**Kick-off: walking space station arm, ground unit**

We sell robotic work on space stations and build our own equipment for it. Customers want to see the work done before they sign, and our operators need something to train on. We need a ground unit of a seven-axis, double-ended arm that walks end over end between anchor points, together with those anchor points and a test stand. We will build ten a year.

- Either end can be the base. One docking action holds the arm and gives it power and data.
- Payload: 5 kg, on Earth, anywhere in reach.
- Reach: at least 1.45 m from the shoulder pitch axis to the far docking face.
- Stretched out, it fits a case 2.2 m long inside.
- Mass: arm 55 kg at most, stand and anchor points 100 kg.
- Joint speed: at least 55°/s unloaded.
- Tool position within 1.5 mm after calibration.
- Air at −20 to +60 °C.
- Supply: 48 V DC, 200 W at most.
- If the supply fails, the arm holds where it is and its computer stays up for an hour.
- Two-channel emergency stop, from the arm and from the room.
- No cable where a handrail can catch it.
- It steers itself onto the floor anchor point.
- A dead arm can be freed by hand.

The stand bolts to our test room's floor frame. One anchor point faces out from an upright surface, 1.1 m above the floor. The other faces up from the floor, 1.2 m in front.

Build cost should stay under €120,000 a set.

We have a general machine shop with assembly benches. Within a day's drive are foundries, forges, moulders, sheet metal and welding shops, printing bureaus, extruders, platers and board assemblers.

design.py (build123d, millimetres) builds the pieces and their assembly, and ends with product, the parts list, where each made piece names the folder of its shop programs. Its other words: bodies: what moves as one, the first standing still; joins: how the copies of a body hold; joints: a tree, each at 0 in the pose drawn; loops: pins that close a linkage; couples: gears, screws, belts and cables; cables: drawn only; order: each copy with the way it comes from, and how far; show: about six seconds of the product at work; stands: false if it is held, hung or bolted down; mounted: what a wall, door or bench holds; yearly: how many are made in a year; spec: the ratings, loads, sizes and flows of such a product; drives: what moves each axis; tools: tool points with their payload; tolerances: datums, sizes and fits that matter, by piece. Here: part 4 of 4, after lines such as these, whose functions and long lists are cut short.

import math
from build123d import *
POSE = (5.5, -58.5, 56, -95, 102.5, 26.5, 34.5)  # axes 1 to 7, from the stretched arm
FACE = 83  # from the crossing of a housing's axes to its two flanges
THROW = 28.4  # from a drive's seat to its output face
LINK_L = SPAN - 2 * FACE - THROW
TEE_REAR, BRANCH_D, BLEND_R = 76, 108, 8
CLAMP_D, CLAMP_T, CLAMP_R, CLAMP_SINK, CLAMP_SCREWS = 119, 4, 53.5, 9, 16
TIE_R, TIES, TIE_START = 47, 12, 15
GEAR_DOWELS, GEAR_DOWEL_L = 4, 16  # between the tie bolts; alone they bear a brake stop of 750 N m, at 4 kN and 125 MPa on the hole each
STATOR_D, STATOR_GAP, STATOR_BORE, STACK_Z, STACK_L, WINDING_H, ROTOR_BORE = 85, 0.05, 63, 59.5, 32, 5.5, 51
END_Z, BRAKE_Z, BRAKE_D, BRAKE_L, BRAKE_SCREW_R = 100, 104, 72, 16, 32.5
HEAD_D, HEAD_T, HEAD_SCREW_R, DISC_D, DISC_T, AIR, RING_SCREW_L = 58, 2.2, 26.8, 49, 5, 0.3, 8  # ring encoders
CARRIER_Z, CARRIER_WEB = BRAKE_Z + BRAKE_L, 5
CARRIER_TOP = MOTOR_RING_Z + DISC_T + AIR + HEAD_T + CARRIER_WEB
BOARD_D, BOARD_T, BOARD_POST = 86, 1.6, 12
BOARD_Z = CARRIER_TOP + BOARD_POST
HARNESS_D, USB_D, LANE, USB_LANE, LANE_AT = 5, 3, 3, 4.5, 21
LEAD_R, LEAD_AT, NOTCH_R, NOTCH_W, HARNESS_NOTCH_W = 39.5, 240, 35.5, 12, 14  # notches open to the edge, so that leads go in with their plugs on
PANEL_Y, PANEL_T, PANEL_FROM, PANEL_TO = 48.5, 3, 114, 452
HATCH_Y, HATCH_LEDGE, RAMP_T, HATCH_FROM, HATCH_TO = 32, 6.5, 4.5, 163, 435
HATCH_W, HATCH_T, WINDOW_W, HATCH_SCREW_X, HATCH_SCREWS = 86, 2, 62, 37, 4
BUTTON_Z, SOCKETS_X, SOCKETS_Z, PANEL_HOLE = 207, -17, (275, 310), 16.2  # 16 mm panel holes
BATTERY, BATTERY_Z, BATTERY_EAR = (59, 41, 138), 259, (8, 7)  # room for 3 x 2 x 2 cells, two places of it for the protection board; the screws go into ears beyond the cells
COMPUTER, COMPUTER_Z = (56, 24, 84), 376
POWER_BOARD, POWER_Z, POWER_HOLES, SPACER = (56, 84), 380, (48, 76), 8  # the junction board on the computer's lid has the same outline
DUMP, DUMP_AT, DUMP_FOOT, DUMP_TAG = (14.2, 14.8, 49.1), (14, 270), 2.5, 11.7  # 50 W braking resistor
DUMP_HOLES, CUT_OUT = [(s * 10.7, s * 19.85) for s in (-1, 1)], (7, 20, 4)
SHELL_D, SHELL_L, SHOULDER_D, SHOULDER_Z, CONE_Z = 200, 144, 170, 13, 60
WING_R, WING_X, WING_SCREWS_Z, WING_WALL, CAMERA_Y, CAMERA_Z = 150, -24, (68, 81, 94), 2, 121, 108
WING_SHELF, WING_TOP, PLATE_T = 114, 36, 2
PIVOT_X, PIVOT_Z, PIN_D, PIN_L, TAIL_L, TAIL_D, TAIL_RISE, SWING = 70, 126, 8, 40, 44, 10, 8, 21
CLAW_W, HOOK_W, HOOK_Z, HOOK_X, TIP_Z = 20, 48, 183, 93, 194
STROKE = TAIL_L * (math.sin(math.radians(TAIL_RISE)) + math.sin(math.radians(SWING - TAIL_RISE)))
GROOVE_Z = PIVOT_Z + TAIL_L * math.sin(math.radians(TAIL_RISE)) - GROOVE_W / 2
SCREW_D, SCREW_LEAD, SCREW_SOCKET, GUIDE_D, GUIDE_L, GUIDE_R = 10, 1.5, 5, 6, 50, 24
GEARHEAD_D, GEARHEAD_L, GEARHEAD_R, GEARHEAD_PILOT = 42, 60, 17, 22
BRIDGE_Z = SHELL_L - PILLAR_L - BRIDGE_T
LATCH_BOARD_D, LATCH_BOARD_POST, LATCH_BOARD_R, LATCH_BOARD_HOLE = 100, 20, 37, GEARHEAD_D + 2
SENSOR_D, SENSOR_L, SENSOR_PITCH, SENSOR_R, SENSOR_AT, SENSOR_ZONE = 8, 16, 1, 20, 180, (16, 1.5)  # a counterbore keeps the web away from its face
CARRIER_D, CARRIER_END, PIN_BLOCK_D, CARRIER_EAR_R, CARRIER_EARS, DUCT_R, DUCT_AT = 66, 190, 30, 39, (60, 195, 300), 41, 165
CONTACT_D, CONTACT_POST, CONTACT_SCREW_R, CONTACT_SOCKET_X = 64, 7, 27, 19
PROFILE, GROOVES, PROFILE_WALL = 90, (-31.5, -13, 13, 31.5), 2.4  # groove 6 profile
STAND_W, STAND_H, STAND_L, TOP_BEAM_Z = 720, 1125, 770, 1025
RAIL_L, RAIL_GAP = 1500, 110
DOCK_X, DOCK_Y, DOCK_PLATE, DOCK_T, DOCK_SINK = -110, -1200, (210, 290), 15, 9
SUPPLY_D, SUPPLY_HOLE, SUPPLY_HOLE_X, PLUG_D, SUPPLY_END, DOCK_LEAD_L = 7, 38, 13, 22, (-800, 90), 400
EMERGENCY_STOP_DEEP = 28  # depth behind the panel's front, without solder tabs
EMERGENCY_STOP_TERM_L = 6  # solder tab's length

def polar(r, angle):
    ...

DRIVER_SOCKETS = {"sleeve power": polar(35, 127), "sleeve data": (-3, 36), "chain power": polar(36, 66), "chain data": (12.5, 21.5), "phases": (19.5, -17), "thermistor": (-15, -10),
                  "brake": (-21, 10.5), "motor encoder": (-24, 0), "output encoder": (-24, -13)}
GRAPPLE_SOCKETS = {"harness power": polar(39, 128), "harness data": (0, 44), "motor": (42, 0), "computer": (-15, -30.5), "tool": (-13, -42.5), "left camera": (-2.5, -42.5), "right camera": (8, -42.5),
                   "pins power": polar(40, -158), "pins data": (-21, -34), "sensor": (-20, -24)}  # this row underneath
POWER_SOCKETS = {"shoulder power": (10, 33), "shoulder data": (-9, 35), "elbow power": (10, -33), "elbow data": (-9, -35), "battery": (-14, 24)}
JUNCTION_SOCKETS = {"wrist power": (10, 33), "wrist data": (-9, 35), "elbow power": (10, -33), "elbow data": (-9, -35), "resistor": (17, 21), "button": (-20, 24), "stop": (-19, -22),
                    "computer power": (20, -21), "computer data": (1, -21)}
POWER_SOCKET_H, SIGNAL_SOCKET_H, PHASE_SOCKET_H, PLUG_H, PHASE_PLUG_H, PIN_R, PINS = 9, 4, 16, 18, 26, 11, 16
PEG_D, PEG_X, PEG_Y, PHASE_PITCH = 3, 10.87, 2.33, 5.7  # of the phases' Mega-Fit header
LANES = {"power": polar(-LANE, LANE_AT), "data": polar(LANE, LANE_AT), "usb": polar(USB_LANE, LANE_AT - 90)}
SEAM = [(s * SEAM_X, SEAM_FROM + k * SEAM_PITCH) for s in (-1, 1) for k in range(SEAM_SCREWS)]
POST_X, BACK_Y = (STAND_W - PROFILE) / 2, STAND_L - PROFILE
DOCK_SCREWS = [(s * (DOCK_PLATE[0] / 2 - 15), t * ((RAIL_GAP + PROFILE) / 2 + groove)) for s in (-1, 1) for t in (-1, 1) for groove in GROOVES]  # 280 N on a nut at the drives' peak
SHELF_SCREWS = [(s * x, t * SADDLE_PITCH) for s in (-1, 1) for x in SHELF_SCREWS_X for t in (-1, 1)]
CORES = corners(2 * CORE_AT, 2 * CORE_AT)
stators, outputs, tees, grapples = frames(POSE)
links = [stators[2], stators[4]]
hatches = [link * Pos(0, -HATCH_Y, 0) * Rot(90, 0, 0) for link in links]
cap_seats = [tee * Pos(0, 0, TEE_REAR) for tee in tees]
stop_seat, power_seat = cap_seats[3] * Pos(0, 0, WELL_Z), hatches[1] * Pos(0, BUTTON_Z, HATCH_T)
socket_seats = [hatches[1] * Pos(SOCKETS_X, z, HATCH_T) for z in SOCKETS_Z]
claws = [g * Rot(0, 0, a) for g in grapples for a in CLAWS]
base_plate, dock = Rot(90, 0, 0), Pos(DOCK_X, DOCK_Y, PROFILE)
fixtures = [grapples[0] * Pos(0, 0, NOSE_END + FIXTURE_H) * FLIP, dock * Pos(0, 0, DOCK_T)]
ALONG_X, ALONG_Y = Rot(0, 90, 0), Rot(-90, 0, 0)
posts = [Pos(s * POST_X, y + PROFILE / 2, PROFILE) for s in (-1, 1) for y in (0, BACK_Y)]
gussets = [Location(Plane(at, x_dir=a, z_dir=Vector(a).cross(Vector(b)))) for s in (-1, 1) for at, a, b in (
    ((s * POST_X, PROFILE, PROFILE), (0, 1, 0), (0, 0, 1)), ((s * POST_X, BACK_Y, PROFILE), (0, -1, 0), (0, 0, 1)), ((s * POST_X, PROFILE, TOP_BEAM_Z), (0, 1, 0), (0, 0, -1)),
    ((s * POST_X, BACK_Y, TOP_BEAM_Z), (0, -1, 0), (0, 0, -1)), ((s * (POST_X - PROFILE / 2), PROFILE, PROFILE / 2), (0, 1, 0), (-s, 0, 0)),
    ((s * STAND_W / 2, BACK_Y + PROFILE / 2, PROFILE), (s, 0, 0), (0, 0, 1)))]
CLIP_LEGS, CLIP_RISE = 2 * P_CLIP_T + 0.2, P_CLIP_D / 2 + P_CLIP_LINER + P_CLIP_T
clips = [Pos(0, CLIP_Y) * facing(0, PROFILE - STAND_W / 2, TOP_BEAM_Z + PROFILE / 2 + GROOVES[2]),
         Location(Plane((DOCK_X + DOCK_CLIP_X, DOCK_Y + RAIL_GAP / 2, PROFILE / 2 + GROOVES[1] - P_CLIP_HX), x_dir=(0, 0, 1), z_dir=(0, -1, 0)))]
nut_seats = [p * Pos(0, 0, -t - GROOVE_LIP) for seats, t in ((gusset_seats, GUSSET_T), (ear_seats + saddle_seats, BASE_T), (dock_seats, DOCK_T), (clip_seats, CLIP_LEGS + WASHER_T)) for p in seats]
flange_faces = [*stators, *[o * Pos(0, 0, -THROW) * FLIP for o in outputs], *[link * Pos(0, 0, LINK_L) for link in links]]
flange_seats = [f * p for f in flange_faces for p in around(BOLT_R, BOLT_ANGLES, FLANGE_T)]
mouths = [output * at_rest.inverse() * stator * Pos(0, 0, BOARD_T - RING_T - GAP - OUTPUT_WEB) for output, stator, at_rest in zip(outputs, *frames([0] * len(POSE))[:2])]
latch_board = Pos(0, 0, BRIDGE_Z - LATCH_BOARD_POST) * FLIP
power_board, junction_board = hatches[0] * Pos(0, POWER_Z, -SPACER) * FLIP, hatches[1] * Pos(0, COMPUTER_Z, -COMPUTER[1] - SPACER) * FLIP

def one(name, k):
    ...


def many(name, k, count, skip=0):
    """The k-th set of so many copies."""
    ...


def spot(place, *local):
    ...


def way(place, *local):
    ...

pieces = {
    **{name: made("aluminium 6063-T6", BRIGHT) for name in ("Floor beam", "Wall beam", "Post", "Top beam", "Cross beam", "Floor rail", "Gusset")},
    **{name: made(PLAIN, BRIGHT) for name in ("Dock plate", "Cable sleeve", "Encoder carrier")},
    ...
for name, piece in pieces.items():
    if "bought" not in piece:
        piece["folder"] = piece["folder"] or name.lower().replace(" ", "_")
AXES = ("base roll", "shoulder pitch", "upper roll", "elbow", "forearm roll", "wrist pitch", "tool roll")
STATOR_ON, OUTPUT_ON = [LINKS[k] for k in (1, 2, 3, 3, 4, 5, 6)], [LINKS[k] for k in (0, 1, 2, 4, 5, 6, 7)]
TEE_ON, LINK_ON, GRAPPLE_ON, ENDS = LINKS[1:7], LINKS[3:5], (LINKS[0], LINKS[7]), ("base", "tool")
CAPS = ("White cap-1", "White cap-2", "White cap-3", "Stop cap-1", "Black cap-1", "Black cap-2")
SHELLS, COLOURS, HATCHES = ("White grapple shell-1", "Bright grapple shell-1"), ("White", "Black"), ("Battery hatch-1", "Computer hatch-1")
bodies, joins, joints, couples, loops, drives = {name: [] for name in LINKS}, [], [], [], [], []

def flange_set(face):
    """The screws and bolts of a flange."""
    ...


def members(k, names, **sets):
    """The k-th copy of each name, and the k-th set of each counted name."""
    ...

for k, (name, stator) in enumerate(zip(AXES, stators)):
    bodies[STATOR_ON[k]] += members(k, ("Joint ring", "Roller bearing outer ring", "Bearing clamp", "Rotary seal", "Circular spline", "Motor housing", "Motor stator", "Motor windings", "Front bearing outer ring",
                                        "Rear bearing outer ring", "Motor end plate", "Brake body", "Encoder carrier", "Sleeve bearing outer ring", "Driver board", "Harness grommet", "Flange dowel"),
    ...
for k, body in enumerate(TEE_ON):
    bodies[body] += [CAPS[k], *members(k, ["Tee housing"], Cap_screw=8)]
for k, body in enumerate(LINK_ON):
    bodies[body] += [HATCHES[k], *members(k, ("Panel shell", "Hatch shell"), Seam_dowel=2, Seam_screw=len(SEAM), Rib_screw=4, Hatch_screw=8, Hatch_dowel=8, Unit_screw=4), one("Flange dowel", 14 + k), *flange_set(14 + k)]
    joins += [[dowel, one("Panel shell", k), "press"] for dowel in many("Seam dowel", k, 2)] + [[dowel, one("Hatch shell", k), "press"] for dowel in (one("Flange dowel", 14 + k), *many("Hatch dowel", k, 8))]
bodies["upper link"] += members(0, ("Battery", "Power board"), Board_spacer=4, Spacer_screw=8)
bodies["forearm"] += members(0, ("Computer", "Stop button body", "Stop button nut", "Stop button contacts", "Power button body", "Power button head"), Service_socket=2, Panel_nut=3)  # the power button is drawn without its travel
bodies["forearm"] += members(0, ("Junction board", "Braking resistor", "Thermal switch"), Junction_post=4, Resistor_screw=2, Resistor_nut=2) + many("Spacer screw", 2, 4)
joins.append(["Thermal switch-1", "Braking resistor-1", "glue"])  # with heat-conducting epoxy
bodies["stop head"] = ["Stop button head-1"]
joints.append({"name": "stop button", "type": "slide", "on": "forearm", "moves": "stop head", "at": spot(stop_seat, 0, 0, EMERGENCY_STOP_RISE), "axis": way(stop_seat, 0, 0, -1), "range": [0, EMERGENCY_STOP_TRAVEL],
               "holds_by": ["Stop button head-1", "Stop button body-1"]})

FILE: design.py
for k, (end, g) in enumerate(zip(ENDS, grapples)):
    latch = f"{end} latch"
    bodies[GRAPPLE_ON[k]] += [SHELLS[k], *[f"{COLOURS[k]} {name}-1" for name in ("left wing", "right wing", "fin")], *many("Board screw", k, 3, 21), *members(
        k, ("Nose ring", "Key pin", "Latch sensor", "Latch bridge", "Guide pin", "Latch motor", "Grapple board", "Contact carrier", "Pin block"), Nose_dowel=2, Nose_screw=6, Claw_clevis=3, Claw_pin=3, Clevis_screw=6, Bridge_pillar=3, Bridge_screw=3,
        Gearhead_screw=4, Grapple_board_post=3, Carrier_screw=3, Block_screw=2, Wing_screw=6, Camera_plate=2, Plate_screw=6, Camera=2, Ring_light=2, Camera_screw=4, Fin_screw=2)]
    bodies[latch], bodies[f"{latch} screw"] = members(k, ("Latch spool", "Spool disc", "Latch nut"), Nut_screw=3), [one("Latch screw", k)]
    joins += [[one("Guide pin", k), one("Latch bridge", k), "press"], [one("Key pin", k), one("Nose ring", k), "press"], *[[dowel, SHELLS[k], "press"] for dowel in many("Nose dowel", k, 2)]]
    joints += [{"name": latch, "type": "slide", "on": GRAPPLE_ON[k], "moves": latch, "at": spot(g, 0, 0, GROOVE_Z), "axis": way(g, 0, 0, -1), "range": [0, round(STROKE, 1)]},
               {"name": f"{latch} screw", "type": "hinge", "on": GRAPPLE_ON[k], "moves": f"{latch} screw", "at": spot(g, 0, 0, BRIDGE_Z), "axis": way(g, 0, 0, 1)}]
    couples.append({"follows": f"{latch} screw", "drive": latch, "ratio": 360 / SCREW_LEAD, "between": [one("Latch screw", k), one("Latch nut", k)], "unit": True})
    # It draws in to its rated force, and the screw locks itself. Hooks and pins have MoS2 grease, and clamp the nose on its rim with 15 kN.
    drives.append({"joint": latch, "by": [one("Latch motor", k), one("Latch screw", k)], "rated": 6000, "peak": 7500, "speed": 0.8})
    for i in range(3):
        claw, place, (x, z) = f"{end} claw {i + 1}", claws[3 * k + i], polar(TAIL_L, 180 - TAIL_RISE)
        bodies[claw] = [one("Claw", 3 * k + i)]
        joins.append([one("Claw pin", 3 * k + i), one("Claw clevis", 3 * k + i), "press"])
        joints.append({"name": claw, "type": "hinge", "on": GRAPPLE_ON[k], "moves": claw, "at": spot(place, PIVOT_X, 0, PIVOT_Z), "axis": way(place, 0, -1, 0)})
        loops.append({"between": [latch, claw], "type": "slot", "at": spot(place, PIVOT_X + x, 0, PIVOT_Z + z), "axis": way(place, 0, 1, 0), "along": way(place, 1, 0, 0)})


# ---------------------------------------------------------------- order of assembly
# The harness is fed through each flange as it is joined. Caps and hatches go on when the whole arm is plugged, the battery's last.
def put(copies, place=None, local=(0, 0, 1), travel=40):
    step = {"put": [copies] if isinstance(copies, str) else list(copies)}
    return step if place is None else {**step, "from": way(place, *local), "travel": travel}


def group(name, steps, *how):
    """Steps on the bench, and the step that puts their result in."""
    return [{"group": name, "steps": steps}, put(f"@{name}", *how)]


FRONTWARD = (0, 0, -1)


def drive_module(k):
    s, c = stators[k], lambda name: one(name, k)
    motor = [put(c("Motor housing")), put([c("Front bearing outer ring"), c("Front bearing inner ring")], s, travel=60), put([c("Motor stator"), c("Motor windings")], s, travel=55),
             *group(f"rotor {k + 1}", [put(c("Rotor shaft")), put(c("Shaft seal"), s, FRONTWARD, 10), put(c("Motor rotor"), s, travel=70), put([c("Rear bearing outer ring"), c("Rear bearing inner ring")], s, travel=35)], s, (0, 0, 1), 65),
             put(c("Motor end plate"), s, travel=35), put(c("Wave generator"), s, FRONTWARD, 15), put(many("Wave screw", k, 4), s, FRONTWARD, 30)]
    heads, small = many("Encoder head", k, 2), many("Encoder screw", k, 4)
    carrier = [put(c("Encoder carrier")), put(heads[0], s, FRONTWARD, 12), put(small[:2], s, FRONTWARD, 14), put([c("Sleeve bearing outer ring"), c("Sleeve bearing inner ring")], s, travel=10),
               put(heads[1], s, travel=10), put(small[2:], s, travel=10)]
    return [put(c("Joint ring")), put(c("Flange dowel"), s), put(many("Gear dowel", k, GEAR_DOWELS), s), put([c("Roller bearing outer ring"), c("Roller bearing inner ring")], s, FRONTWARD, 20),
            *group(f"clamp {k + 1}", [put(c("Bearing clamp")), put(c("Rotary seal"), s, FRONTWARD, 10)], s, FRONTWARD, 10), put(many("Clamp screw", k, CLAMP_SCREWS), s, FRONTWARD, 15),
            *group(f"hub {k + 1}", [put(c("Output hub")), put(c("Cable sleeve"), s, travel=20)], s, (0, 0, 1), 40),
            put(c("Output flange"), s, FRONTWARD, 20), put(one("Flange dowel", 7 + k), s, FRONTWARD, 15), put(c("Flexspline"), s, travel=145), put(c("Cup washer"), s, travel=135),
            put(many("Cup screw", k, 8), s, travel=165), put(c("Circular spline"), s, travel=120), *group(f"motor {k + 1}", motor, s, (0, 0, 1), 120), put(many("Tie bolt", k, TIES), s, travel=125),
            put([c("Brake body"), c("Brake disc")], s), put(c("Motor encoder ring"), s, travel=25), put(c("Ring screw"), s, (0, 1, 0), 60), *group(f"encoders {k + 1}", carrier, s, (0, 0, 1), 25),
            put(many("Brake screw", k, 3), s, travel=45), put(c("Output encoder ring"), s, travel=10), put(one("Ring screw", 7 + k), outputs[k], (0, 1, 0), 60),
            put(many("Board post", k, 3), s, travel=15), put(c("Driver board"), s, travel=10), put(many("Board screw", k, 3), s, travel=10),
            put(one("Harness grommet", k), s, travel=10), put(one("Harness grommet", 7 + k), s, FRONTWARD, 15)]


def flange_screws(face, across):
    """The eight screws of a flange slip in sideways behind it, four from each side."""
    names, seats = flange_set(face), flange_seats[8 * face:8 * face + 8]
    side = [1 if (across.inverse() * seat).position.Y > 0 else -1 for seat in seats]
    return [{"put": [n for n, t in zip(names, side) if t == s], "path": [way(flange_faces[face], 0, 0, 16.5), way(across, 0, 70 * s, 0)]} for s in (-1, 1)]


def capped(t):
    seat = cap_seats[t]
    button = [put(CAPS[t]), put(["Stop button body-1", "Stop button head-1"], seat, travel=60), put("Stop button nut-1", seat, FRONTWARD), put("Stop button contacts-1", seat, FRONTWARD)]
    return [*(group("stop cap", button, seat) if t == 3 else [put(CAPS[t], seat)]), put(many("Cap screw", t, 8), seat, travel=45)]


def cluster(k, t):
    """Drive k in tee t."""
    return [put(one("Tee housing", t)), *group(f"drive {k + 1}", drive_module(k), stators[k], FRONTWARD, 165), *flange_screws(k, tees[t])]


def link_steps(n, k):
    link, inward = links[n], (0, -1, 0)
    return [put(one("Panel shell", n)), put(many("Seam dowel", n, 2), link, inward), put(one("Hatch shell", n), link, inward), put(many("Seam screw", n, len(SEAM)) + many("Rib screw", n, 4), link, inward, 80),
            put(many("Hatch dowel", n, 8), link, inward), put(one("Flange dowel", 14 + n), link), *group(f"drive {k + 1}", drive_module(k), link, FRONTWARD, 165), *flange_screws(k, link)]


def hatched(n):
    h, spacer = hatches[n], many("Spacer screw", 0, 12)
    fittings = ([put("Battery-1", h, FRONTWARD), *group("power board", [put("Power board-1"), put(many("Board spacer", 0, 4), h), put(spacer[:4], h, FRONTWARD)], h, FRONTWARD), put(spacer[4:8], h)],
                [put("Braking resistor-1", h, FRONTWARD), put(many("Resistor screw", 0, 2), h), put(many("Resistor nut", 0, 2), h, FRONTWARD), put("Thermal switch-1", h, FRONTWARD), put(["Power button body-1", "Power button head-1"], h),
                 put(many("Service socket", 0, 2), h), put(many("Panel nut", 0, 3), h, FRONTWARD), put("Computer-1", h, FRONTWARD), put(many("Junction post", 0, 4), h, FRONTWARD),
                 put("Junction board-1", h, FRONTWARD), put(spacer[8:], h, FRONTWARD)])[n]
    return [*group(f"hatch {n + 1}", [put(HATCHES[n]), *fittings, put(many("Unit screw", n, 4), h)], h, (0, 0, 1), 80), put(many("Hatch screw", n, 8), h, travel=45)]


def nose_steps(k):
    g, c, own = grapples[k], lambda name: one(name, k), range(3 * k, 3 * k + 3)
    motor = [put(c("Latch bridge")), put(c("Guide pin"), g, FRONTWARD, 50), put([c("Latch motor"), c("Latch screw")], g, FRONTWARD, 60), put(many("Gearhead screw", k, 4), g, travel=60)]
    contacts = [put(c("Contact carrier")), put(c("Pin block"), g, FRONTWARD, 50), *[put(screw, g, (0, s, 0)) for screw, s in zip(many("Block screw", k, 2), (-1, 1))]]
    return [put(c("Nose ring")), put(c("Key pin"), g), put(c("Latch sensor"), g), put([one("Claw", i) for i in own], g, travel=55), put([one("Claw clevis", i) for i in own], g, FRONTWARD), put(many("Clevis screw", k, 6), g, FRONTWARD),
            *[put(one("Claw pin", i), claws[i], (0, 1, 0), 100) for i in own], put(c("Spool disc"), g, (-1, 0, 0), 140), put(c("Latch spool"), g, FRONTWARD), put(c("Latch nut"), g, FRONTWARD),
            put(many("Nut screw", k, 3), g, FRONTWARD), put(many("Bridge pillar", k, 3), g, FRONTWARD), *group(f"latch drive {k + 1}", motor, g, FRONTWARD, 60), put(many("Bridge screw", k, 3), g, FRONTWARD, 80),
            put(many("Grapple board post", k, 3), g, FRONTWARD, 70), put(c("Grapple board"), g, FRONTWARD, 45), put(many("Board screw", k, 3, 21), g, FRONTWARD, 45),
            *group(f"contacts {k + 1}", contacts, g, (0, 0, 1), 50), put(many("Carrier screw", k, 3), g, travel=55)]


def grapple_steps(k, axis):
    """The nose comes last: harness and camera leads reach out of the shell's mouth, and are plugged to its board there."""
    g = grapples[k]
    steps = [put(SHELLS[k], g), put(flange_set(7 + axis), g, travel=160), put(many("Nose dowel", k, 2), g)]
    for i, (hand, s) in enumerate((("left", 1), ("right", -1)), 2 * k):
        eye = [put(one("Camera plate", i)), put(one("Camera", i), g, FRONTWARD), put(one("Ring light", i), g), put(many("Camera screw", i, 2), g)]
        steps += [put(f"{COLOURS[k]} {hand} wing-1", g, (0, s, 0), 60), put(many("Wing screw", i, 3), g, (0, s, 0), 70), *group(f"camera {i + 1}", eye, g, (0, 0, 1), 80), put(many("Plate screw", i, 3), g, travel=65)]
    return steps + [put(f"{COLOURS[k]} fin-1", g, (1, 0, 0)), put(many("Fin screw", k, 2), g, (1, 0, 0), 55),
                    *group(f"nose {k + 1}", nose_steps(k), g, (0, 0, 1), 125), put(many("Nose screw", k, 6), g, travel=65)]


def contact_steps(k):
    f = fixtures[k]
    return [put(many("Contact post", k, 3), f), put(one("Contact board", k), f), put(many("Board screw", k, 3, 27), f)]


def clip_steps(k):
    return [put([one("Clip band", k), one("Clip liner", k)], clips[k], travel=20), put(one("Clip washer", k), clips[k], travel=15), put(one("Clip screw", k), clips[k], travel=20)]


WORLD = Pos()
arm = [*cluster(0, 0), *group("shoulder", cluster(1, 1), stators[1]), *flange_screws(8, tees[0]), *group("upper link", link_steps(0, 2), links[0]), *flange_screws(9, tees[1]),
       *group("elbow", cluster(3, 2), links[0]), *flange_screws(14, tees[2]), put("Tee housing-4", tees[3]), *flange_screws(10, tees[3]),
       *group("forearm", link_steps(1, 4), links[1], FRONTWARD), *flange_screws(15, tees[3]), *group("wrist", cluster(5, 4), links[1], FRONTWARD), *flange_screws(11, tees[4]),
       *group("hand root", cluster(6, 5), stators[5], FRONTWARD), *flange_screws(12, tees[5]), *grapple_steps(0, 0), *grapple_steps(1, 6),
       *[step for t in range(len(tees)) for step in capped(t)], *hatched(1), *hatched(0),
       {**put("Fixture ring-1", grapples[0]), "aside": {one("Claw", i): way(claws[i], -21, 0, 0) for i in range(3)}}]


def member(name, beam_place, nuts):
    """A beam with its slot nuts, which slide in from its end."""
    names = many("Slot nut", 0, len(nut_seats) - len(clips)) + many("Clip nut", 0, len(clips))
    return [put(name), put([names[i] for i in nuts], beam_place, (0, 0, 1), RAIL_L)]


def nuts_in(x=None, y=None, z=None):
    """The slot nuts of the beam whose axis has these coordinates."""
    return [i for i, p in enumerate(nut_seats) if all(c is None or abs(c - v) < PROFILE / 2 for c, v in zip((x, y, z), p.position))]


stand = member("Wall beam-1", ALONG_X, nuts_in(y=BACK_Y + PROFILE / 2, z=PROFILE / 2))  # it is built lying on its side
for n, s in enumerate((-1, 1)):
    x = s * POST_X
    stand += group(f"floor beam {n + 1}", member(one("Floor beam", n), ALONG_Y, nuts_in(x, z=PROFILE / 2)), WORLD, (0, -1, 0))
    for j in (2 * n, 2 * n + 1):
        stand += [*group(f"post {j + 1}", member(one("Post", j), WORLD, nuts_in(x, posts[j].position.Y)), WORLD), put(many("Foot screw", j, len(CORES)), WORLD, (0, 0, -1), 120)]
    stand += group(f"top beam {n + 1}", member(one("Top beam", n), ALONG_Y, [i for i in nuts_in(x, z=TOP_BEAM_Z + PROFILE / 2) if PROFILE < nut_seats[i].position.Y < BACK_Y]), WORLD, (0, 0, 1), 160)
stand += group("cross beam", member("Cross beam-1", ALONG_X, nuts_in(y=PROFILE / 2, z=PROFILE / 2)), WORLD, (0, -1, 0), 100)
for i, g in enumerate(gussets):
    stand += [put(one("Gusset", i), g, (0.7071, 0.7071, 0)), put(many("Gusset screw", 2 * i, len(GROOVES)), g, (0, 1, 0)), put(many("Gusset screw", 2 * i + 1, len(GROOVES)), g, (1, 0, 0))]
stand += [*clip_steps(0), put("Saddle-1", WORLD, travel=220), *[put(many("Saddle screw", k, 6), WORLD, (s, 0, 0)) for k, s in enumerate((-1, 1))],
          put("Base plate-1", base_plate, travel=300), put(many("Ear screw", 0, 8), base_plate), put(many("Shelf screw", 0, len(SHELF_SCREWS)), WORLD), *contact_steps(0)]
docked = [put("Dock plate-1"), *contact_steps(1), put("Fixture ring-2", dock), put(many("Dock fixture screw", 0, 6), dock, FRONTWARD), put(many("Marker plate", 0, 2), dock), put(many("Marker screw", 0, 4) + many("Target screw", 0, 2), dock)]
near_rail, far_rail = (member(one("Floor rail", n), ALONG_X, nuts_in(y=DOCK_Y + s * (RAIL_GAP + PROFILE) / 2, z=PROFILE / 2)) for n, s in enumerate((-1, 1)))
rails = [*group("near rail", near_rail, WORLD), *group("far rail", far_rail + clip_steps(1), WORLD)]
order = [*stand, *rails, *group("dock", docked, dock), put(many("Dock screw", 0, len(DOCK_SCREWS)), dock), *group("arm", arm, base_plate, (0, 0, 1), 60), put(many("Base fixture screw", 0, 6), base_plate, FRONTWARD),
         put(many("Supply plug", 0, 2), WORLD)]


def cable(d, *runs, finish="black rubber"):
    """A cable through the corners of its runs (body, place, corners), bent round each at 3.4 diameters."""
    marks = [(body, (place * Pos(*p)).position) for body, place, points in runs for p in points]
    ways = [(b[1] - a[1]).normalized() for a, b in zip(marks, marks[1:])]
    through, radius = [(*marks[0], ways[0])], 3.4 * d
    for (body, corner), a, b in zip(marks[1:], ways, ways[1:]):
        bend = math.acos(min(a.dot(b), 1))
        if bend < 0.02:
            through.append((body, corner, a))
            continue
        start, inward, steps = corner - a * radius * math.tan(bend / 2), (b - a * a.dot(b)).normalized(), math.ceil(bend / 0.8)
        for t in (bend * k / steps for k in range(steps + 1)):
            point = start + (a * math.sin(t) + inward * (1 - math.cos(t))) * radius
            if (point - through[-1][1]).length > 0.3 * d:
                through.append((body, point, a * math.cos(t) + inward * math.sin(t)))
    through.append((*marks[-1], ways[-1]))
    return {"d": d, "finish": finish, "through": [[body, [round(v, 2) for v in p], [round(v, 4) for v in w]] for body, p, w in through]}


BATTERY_D, CAMERA_LEAD_D, LEAD_D, PHASE_D, SIGNAL_D = 4, 4, 3, 2.2, 2
BOARD_TOP, NOTCH_X, NOTCH_LANE, DUCT_LANE = BOARD_Z + BOARD_T, NOTCH_R + 5.5, (HARNESS_D + USB_D) / 2 + 0.1, HARNESS_D / 2 + 0.1
RISE = BOARD_T + PLUG_H + 3.4 * HARNESS_D  # a strand leaves its plug straight, and then bends
LOOP_Z, AISLE_Y, PORT_Y = BOARD_Z + RISE, 24, COMPUTER[1] / 2 - HATCH_Y  # the harness runs along the panel shell; the computer's ports are in its ends
STRANDS = {"power": (-1, POWER_SOCKET_H, "black rubber"), "data": (1, SIGNAL_SOCKET_H, "grey rubber")}  # lane, socket and colour
BRANCHES = ((1, 0), (2, 1), (4, 5), (5, 6))  # a drive, and the drive in the tee on its output
on_driver, on_power, on_junction = Pos(0, 0, BOARD_Z), links[0].inverse() * power_board, links[1].inverse() * junction_board
dump_tags = [(DUMP_AT[0], DUMP[1] / 2 + 1.5 - HATCH_Y, DUMP_AT[1] + s * (DUMP[2] / 2 + DUMP_TAG - 2)) for s in (-1, 1)]
cut_out_ends = [(DUMP_AT[0], DUMP[1] + CUT_OUT[2] / 2 - HATCH_Y, DUMP_AT[1] + s * CUT_OUT[1] / 2) for s in (-1, 1)]


def board_socket(board, at, rise, height=POWER_SOCKET_H):
    """From a socket on top of a board (underneath, if negative) to a point above it."""
    return [(board * Pos(*at, z)).position for z in ((BOARD_T + height, rise) if rise > 0 else (-height, rise))]


def port(x, end, out, y):
    """From a port in one end of the computer, so far out, and then toward the panel shell."""
    z = COMPUTER_Z + end * COMPUTER[2] / 2
    return [(x, PORT_Y, z), (x, PORT_Y, z + end * out), (x, y, z + end * out)]


def through_joint(k, lane, loop_z):
    """From above driver k through both grommets of its hollow shaft, twisted as far as the joint stands, to a point beyond the output."""
    x, y, _ = way(stators[k].inverse() * mouths[k], 1, 0, 0)
    half = Rot(0, 0, math.degrees(math.atan2(y, x)) / 2)
    return [(STATOR_ON[k], stators[k], [(*lane, loop_z), (*lane, CARRIER_TOP)]), (STATOR_ON[k], stators[k] * half, [(*lane, STACK_Z)]), (OUTPUT_ON[k], mouths[k], [(*lane, 12), (*lane, -18)])]


def past_motor(k, y, loop_z):
    """From a tee's branch past the motor of drive k, and through the notch in its driver."""
    return STATOR_ON[k], stators[k], [(NOTCH_X, y, CARRIER_Z + 1), (NOTCH_X, y, loop_z)]


def loose_turn(r, start, step):
    """A turn in the shell's cone lets the nose come 150 mm out."""
    return [(*polar(r, start + step * i), 14 + 3.5 * i) for i in range(5)]


def down_duct(across, r):
    """From the pin block, beside the key's way, down the carrier's duct."""
    return [Vector(*polar(across, DUCT_AT + 90)) + Vector(*polar(at, DUCT_AT), z) for at, z in ((r - DUCT_R + 9, CARRIER_END - 17), (r, CARRIER_END - 19), (r, PIVOT_Z - 10))]


def harness(strand):
    """The harness's power or data strand, from board to board through the whole arm."""
    side, height, finish = STRANDS[strand]
    x = POWER_SOCKETS[f"elbow {strand}"][0]

    def plug(board, sockets, name, rise=RISE):
        return board_socket(board, sockets[f"{name} {strand}"], rise, height)

    def driver(k, name):  # data comes in at "chain" and goes on from "sleeve"; it reaches the elbow through its sleeve, so those two leads change sockets
        return STATOR_ON[k], stators[k], plug(on_driver, DRIVER_SOCKETS, {"chain": "sleeve", "sleeve": "chain"}[name] if k == 3 and strand == "data" else name)

    def back(run):
        return *run[:2], run[2][::-1]

    def sleeve(k):
        return [driver(k, "sleeve"), *through_joint(k, LANES[strand], LOOP_Z)]

    def branch(k):
        return [past_motor(k, -side * NOTCH_LANE, LOOP_Z), back(driver(k, "chain"))]

    def grapple(k):
        return GRAPPLE_ON[k], grapples[k], [*loose_turn(64 + side * 3, 150, -50), *plug(latch_board, GRAPPLE_SOCKETS, "harness")[::-1]]

    def pins(k):
        return GRAPPLE_ON[k], grapples[k], [*down_duct(side * -DUCT_LANE, DUCT_R), *plug(latch_board, GRAPPLE_SOCKETS, "pins", -24 - height)[::-1]]

    aisle = (x, AISLE_Y, BATTERY_Z)
    runs = [*[[*sleeve(6 * k), grapple(k)] for k in (0, 1)], *[[pins(k)] for k in (0, 1)], *[[*sleeve(k), *branch(beside)] for k, beside in BRANCHES],
            [driver(2, "chain"), ("upper link", links[0], [aisle, *plug(on_power, POWER_SOCKETS, "shoulder", RISE + 8)[::-1]])],
            [("upper link", links[0], [*plug(on_power, POWER_SOCKETS, "elbow"), (-side * NOTCH_LANE, 0, PANEL_TO), (-side * NOTCH_LANE, 0, LINK_L + 9)]), *branch(3)],
            [*sleeve(3), ("forearm", stators[3], [(*LANES[strand], -THROW - FACE)]), ("forearm", links[1], [(x, 0, LINK_L), (x, RISE, PANEL_TO - 10), *plug(on_junction, JUNCTION_SOCKETS, "elbow")[::-1]])],
            [driver(4, "chain"), ("forearm", links[1], [aisle, *plug(on_junction, JUNCTION_SOCKETS, "wrist")[::-1]])]]
    return [cable(HARNESS_D, *run, finish=finish) for run in runs]


def usb_lead(k):
    """One unbroken lead from the computer to the hub in grapple k; it passes over the drivers, under the other strands."""
    top, lane = LOOP_Z - 7, LANES["usb"]
    if k:
        runs = [("forearm", links[1], [*port(-12, -1, 14, 14), (lane[0], 14, BUTTON_Z)]), *through_joint(4, lane, top)]
    else:
        runs = [("forearm", links[1], [*port(-10, 1, 18, 0)[:2], (0, 0, LINK_L)]), ("forearm", stators[3], [(*lane, -THROW - FACE)]),
                *[(body, place, points[::-1]) for body, place, points in [past_motor(3, 0, top), *through_joint(3, lane, top)][::-1]],
                ("upper link", links[0], [(0, 0, LINK_L + 9), (0, AISLE_Y + 6, POWER_Z + 40), (0, AISLE_Y + 6, BUTTON_Z)]), *through_joint(2, lane, top)]
    for _, beside in (BRANCHES[2:] if k else BRANCHES[1::-1]):
        runs += [past_motor(beside, 0, top), *through_joint(beside, lane, top)]
    return cable(USB_D, *runs, (GRAPPLE_ON[k], grapples[k], [*loose_turn(54, -150, 50), *board_socket(latch_board, GRAPPLE_SOCKETS["computer"], 30, SIGNAL_SOCKET_H)[::-1]]), finish="blue rubber")


def from_junction(name, rise, height, *points):
    return "forearm", links[1], [*board_socket(on_junction, JUNCTION_SOCKETS[name], rise, height), *points]

# Harness: two strands of loose ETFE cores in 5 mm braids, plugged from board to board, and a shielded 90 ohm USB lead. In each joint two grommets grip all three, 170 mm apart and with 3 mm of slack,
#   so that no twist or pull reaches a crimp (180 degrees take 0.6 mm). Power: 2 x 2 x 0.75 mm2 on two 7 A contacts a pole, and two stop channels. Data: two EtherCAT pairs, ON, two lock and two permit lines.
# 48 V rail (24 to 48; 200 W, so 8.3 A at most): from the supply plug through the contact board's 10 A fuse, soft-start switch and pads and either pin block to that grapple board's ideal diode.
#   The 36 V battery joins it through the power board's 8 A fuse, soft-start switch and ideal diode, and is charged to 41 V under its thermistor's watch; on 24 V it is left unplugged.
# Power button: grounds the ON line at the junction board. Open, it shuts off the battery and both fixtures; a fixture's pads are also dead until the short ON pin has met its pad.
# Braking: the junction board's chopper puts the 6.8 ohm resistor on the rail from 55 V down to 54 V: 430 W, against 324 W from the stretched arm lowered at full speed with its payload.
#   The thermal switch on the resistor lies in series with it; once open, it stays so until the rail is switched off.
# 12 V (gates), 5 V and 3.3 V: converters on each driver and grapple board; the grapple board also gives the tool port 12 V at 1.5 A.
# Each joint motor: the three-phase bridge of its driver board, 10.4 A rms at rated and 14 A rms (20 A crest) at peak torque, by three leads of 1.5 mm2 on 23 A contacts; its thermistor by a fourth.
# Each brake: a converter on its driver board, 24 V 0.3 A to lift and 12 V to hold, by its brake lead. Three switches in its return (controller, stop A, stop B) each cut it against a 65 V clamp, in 28 ms.
#   The release switch behind the small hole beside each drive bridges all three while it is held, from supply or battery, with the gates dead; the arm must be held up.
# Both encoders: 5 V and BiSS-C from the driver board, a lead each.
# Each latch motor: the bridge on its grapple board, 0.8 A. Its gates live only while the other end grounds its lock line, which takes three things: a fixture's supply on its short SEATED pin, its latch sensor
#   (12 V) seeing the spool at half of the clamp, and its controller having read the clamping current. To hang the arm up or take it down, a jumper on the junction board stands in for the other end.
#   With a dead latch, a key turns the screw from behind the fixture.
# Stop: both channels start at a seated fixture, from its switched supply through a 1 A fuse each, and run out through the supply plug, the room's NC contacts (pendant, door; a pair for each fixture) and back;
#   then as the permit lines through a diode on the grapple board to the junction board, and through the elbow button's two NC contacts. The battery feeds neither, so pulling the supply stops the arm too. Either one, open, takes
#   the gate supply off all nine bridges and drops all brakes; each controller reads both. The latches lock themselves where they stand.
# Computer (EtherCAT master): 48 V through a 1 A fuse, and both EtherCAT lines, from the junction board; every slave is entered at its port 0. A lead to each service socket.
# Cameras and ring lights: 5 V and USB from the grapple board, whose hub also brings the fixture's Ethernet to the computer, by a USB lead of its own, 2.1 m at most.
cables = [
    *harness("power"), *harness("data"), usb_lead(0), usb_lead(1),
    cable(BATTERY_D, ("upper link", links[0], [*board_socket(on_power, POWER_SOCKETS["battery"], AISLE_Y - on_power.position.Y), *[(-20, y, BATTERY_Z + BATTERY[2] / 2 - 8) for y in (AISLE_Y, BATTERY[1] - HATCH_Y)]]),
          finish="red rubber"),
    *[cable(LEAD_D, from_junction("stop", 31, POWER_SOCKET_H, (-19 + 2 * s, 20, LINK_L)), ("forearm", stop_seat, [(0, 6 * s, z) for z in (-TEE_REAR, -EMERGENCY_STOP_DEEP - EMERGENCY_STOP_TERM_L)]), finish="yellow rubber")
      for s in (-1, 1)],
    cable(SIGNAL_D, from_junction("button", 16, SIGNAL_SOCKET_H), ("forearm", power_seat, [(3, 0, -46), (3, 0, -34)])),
    cable(SIGNAL_D, from_junction("resistor", 28, POWER_SOCKET_H, (DUMP_AT[0] + 6, 11, dump_tags[1][2]), dump_tags[1]), finish="red rubber"),
    cable(SIGNAL_D, ("forearm", links[1], [dump_tags[0], (*cut_out_ends[0][:2], dump_tags[0][2]), cut_out_ends[0]]), finish="red rubber"),
    cable(SIGNAL_D, from_junction("resistor", 28, POWER_SOCKET_H, *[(DUMP_AT[0], y, cut_out_ends[1][2] + 9) for y in (17, cut_out_ends[1][1])], cut_out_ends[1]), finish="red rubber"),
    *[cable(d, from_junction(name, rise, height, *port(JUNCTION_SOCKETS[name][0], 1, 22, rise)[::-1]))
      for d, name, rise, height in ((LEAD_D, "computer power", 31, POWER_SOCKET_H), (HARNESS_D, "computer data", 26, SIGNAL_SOCKET_H))],
    *[cable(LEAD_D, ("forearm", seat, [(0, 0, -18), (0, 0, -HATCH_Y - HATCH_T - y)]), ("forearm", links[1], port(x, -1, 14, y)[::-1])) for seat, (x, y) in zip(socket_seats, ((12, 7), (4, 2)))],
]
for k, stator in enumerate(stators):
    own, rise = (STATOR_ON[k], stator), BOARD_T + PHASE_PLUG_H + 3.4 * PHASE_D
    for i in (-1, 0, 1):
        lead, pin = polar(LEAD_R, LEAD_AT + 3.4 * i - 1.7), (DRIVER_SOCKETS["phases"][0] + PHASE_PITCH * i, DRIVER_SOCKETS["phases"][1])
        cables.append(cable(PHASE_D, (*own, [(*lead, STACK_Z + STACK_L + WINDING_H), (*lead, BOARD_TOP + 4), (lead[0], -20 - 2.4 * i, BOARD_Z + rise - 12), (lead[0], -20 - 2.4 * i, BOARD_Z + rise),
                                             *board_socket(on_driver, pin, rise, PHASE_SOCKET_H)[::-1]]), finish="orange rubber"))
    lead, rise = polar(LEAD_R, LEAD_AT + 5), 17
    cables.append(cable(SIGNAL_D, (*own, [(*lead, STACK_Z + STACK_L + WINDING_H), (*lead, BOARD_TOP + 3), (lead[0], -27, BOARD_Z + rise - 3),
                                          *board_socket(on_driver, DRIVER_SOCKETS["thermistor"], rise, SIGNAL_SOCKET_H)[::-1]]), finish="grey rubber"))
    for name, r, y, z in (("brake", BRAKE_D / 2, 3, CARRIER_Z - 8), ("motor encoder", HEAD_D / 2, 0, CARRIER_TOP - CARRIER_WEB - 1.4), ("output encoder", HEAD_D / 2, -3, CARRIER_TOP + 1.4)):
        cables.append(cable(SIGNAL_D, (*own, [(-r, y, z), (-NOTCH_X - 1.8, y, z), (-NOTCH_X - 1.8, y, BOARD_Z + rise), *board_socket(on_driver, DRIVER_SOCKETS[name], rise, SIGNAL_SOCKET_H)[::-1]]), finish="grey rubber"))
for k, g in enumerate(grapples):
    own, sensor, duct, outlet = (GRAPPLE_ON[k], g), polar(SENSOR_R, SENSOR_AT), polar(DUCT_R + 4.5, DUCT_AT), BRIDGE_Z - GEARHEAD_L + 12
    rise = latch_board.position.Z - outlet
    cables += [cable(SIGNAL_D, (*own, [(*sensor, SHELL_L + SENSOR_L), (*sensor, SHELL_L + SENSOR_L + 7), (*duct, SHELL_L + SENSOR_L + 7), (*duct, BRIDGE_Z + 18),
                                       *board_socket(latch_board, GRAPPLE_SOCKETS["sensor"], -34, SIGNAL_SOCKET_H)[::-1]]), finish="grey rubber"),
               cable(LEAD_D, (*own, [(GEARHEAD_D / 2, 0, outlet), *board_socket(latch_board, GRAPPLE_SOCKETS["motor"], rise, SIGNAL_SOCKET_H)[::-1]])),
               cable(USB_D, (*own, [*down_duct(0, DUCT_R - 4), *[(*polar(LATCH_BOARD_D / 2 + 14, 135), z) for z in (BRIDGE_Z, outlet + 6)],
                                    *board_socket(latch_board, GRAPPLE_SOCKETS["tool"], rise - 6, SIGNAL_SOCKET_H)[::-1]]), finish="grey rubber")]
    for hand, s, round_by in (("left", 1, ()), ("right", -1, (-30, 30))):  # the way round the board's rim is the slack for taking the nose out
        loop = [(0, s * 72, CAMERA_Z), (0, s * 72, outlet + 6), *[(*polar(72, a), outlet + 6) for a in round_by]]
        cables.append(cable(CAMERA_LEAD_D, (*own, [(0, s * CAMERA_Y, SHELL_L - PLATE_T - 20), (0, s * CAMERA_Y, CAMERA_Z), *loop,
                                                   *board_socket(latch_board, GRAPPLE_SOCKETS[f"{hand} camera"], rise - 6, SIGNAL_SOCKET_H)[::-1]]), finish="grey rubber"))
floor_z = SUPPLY_D / 2 + 0.5
cables += [cable(SUPPLY_D, ("frame", fixtures[0], [(CONTACT_SOCKET_X, 0, z) for z in (CONTACT_POST - POWER_SOCKET_H, -70)]), ("frame", clips[0], [(0, 70, CLIP_RISE), (0, -80, CLIP_RISE)]),
                 ("frame", WORLD, [(-240, 200, 130), (-372, 200, 125), (-402, 190, floor_z), (-507, 123, floor_z), (SUPPLY_END[0] + 80, SUPPLY_END[1], PLUG_D / 2), (*SUPPLY_END, PLUG_D / 2)]), finish="blue plastic"),
           cable(SUPPLY_D, ("frame", fixtures[1], [(CONTACT_SOCKET_X, 0, CONTACT_POST - POWER_SOCKET_H)]), ("frame", WORLD, [(DOCK_X + CONTACT_SOCKET_X, DOCK_Y, 2 * PLUG_D)]), ("frame", clips[1], [(0, -60, CLIP_RISE), (0, 60, CLIP_RISE)]),
                 ("frame", WORLD, [(DOCK_X - DOCK_LEAD_L + 60, DOCK_Y, PLUG_D / 2), (DOCK_X - DOCK_LEAD_L, DOCK_Y, PLUG_D / 2)]), finish="blue plastic")]


SURVEY = (25, -25, 25, -60, 60, 65, -150)
HOVER, APPROACH = (1.2, -37.3, 51.2, -78.3, 105.7, 39.6, 33.3), (-3.27, -36.83, 57.63, -75.56, 106.63, 36.73, 31.41)
DOCKED = (-7.559, -36.793, 63.259, -72.88, 107.602, 34.518, 29.48)


def move(q, seconds, claws_open):
    return {"move": {**{name: round(a - b, 3) for name, a, b in zip(AXES, q, POSE)}, "base latch": 0, "tool latch": round(STROKE, 1) * claws_open}, "seconds": seconds}


show = [move(SURVEY, 1.6, True), move(HOVER, 1.6, True), move(APPROACH, 0.4, True), move(DOCKED, 0.6, True), move(DOCKED, 0.7, False), move(DOCKED, 0.6, True), move(APPROACH, 0.4, True), move(HOVER, 0.3, True), move(POSE, 0.9, False)]

product = {
    "name": "Seven-axis inchworm space arm on its test stand",
    "yearly": 10,
    "pieces": pieces, "bodies": bodies, "joins": joins, "joints": joints, "couples": couples, "loops": loops, "drives": drives,
    "tools": [{"on": "Nose ring-2", "at": spot(grapples[1], 0, 0, TIP_Z), "payload_kg": 5}],
    "cables": cables, "order": order, "show": show,
    "tolerances": {"together": [["Hatch shell", "Battery hatch"], ["Hatch shell", "Computer hatch"]]},  # each cover is reamed with its shell
    "spec": {"grams": 50000 + 90000, "volts": 48, "watts": 200},
    "stands": False, "mounted": ["Floor beam-1", "Floor beam-2", "Floor rail-1", "Floor rail-2"],  # bolted to the test room's frame, which isn't drawn, nor its bolts
}
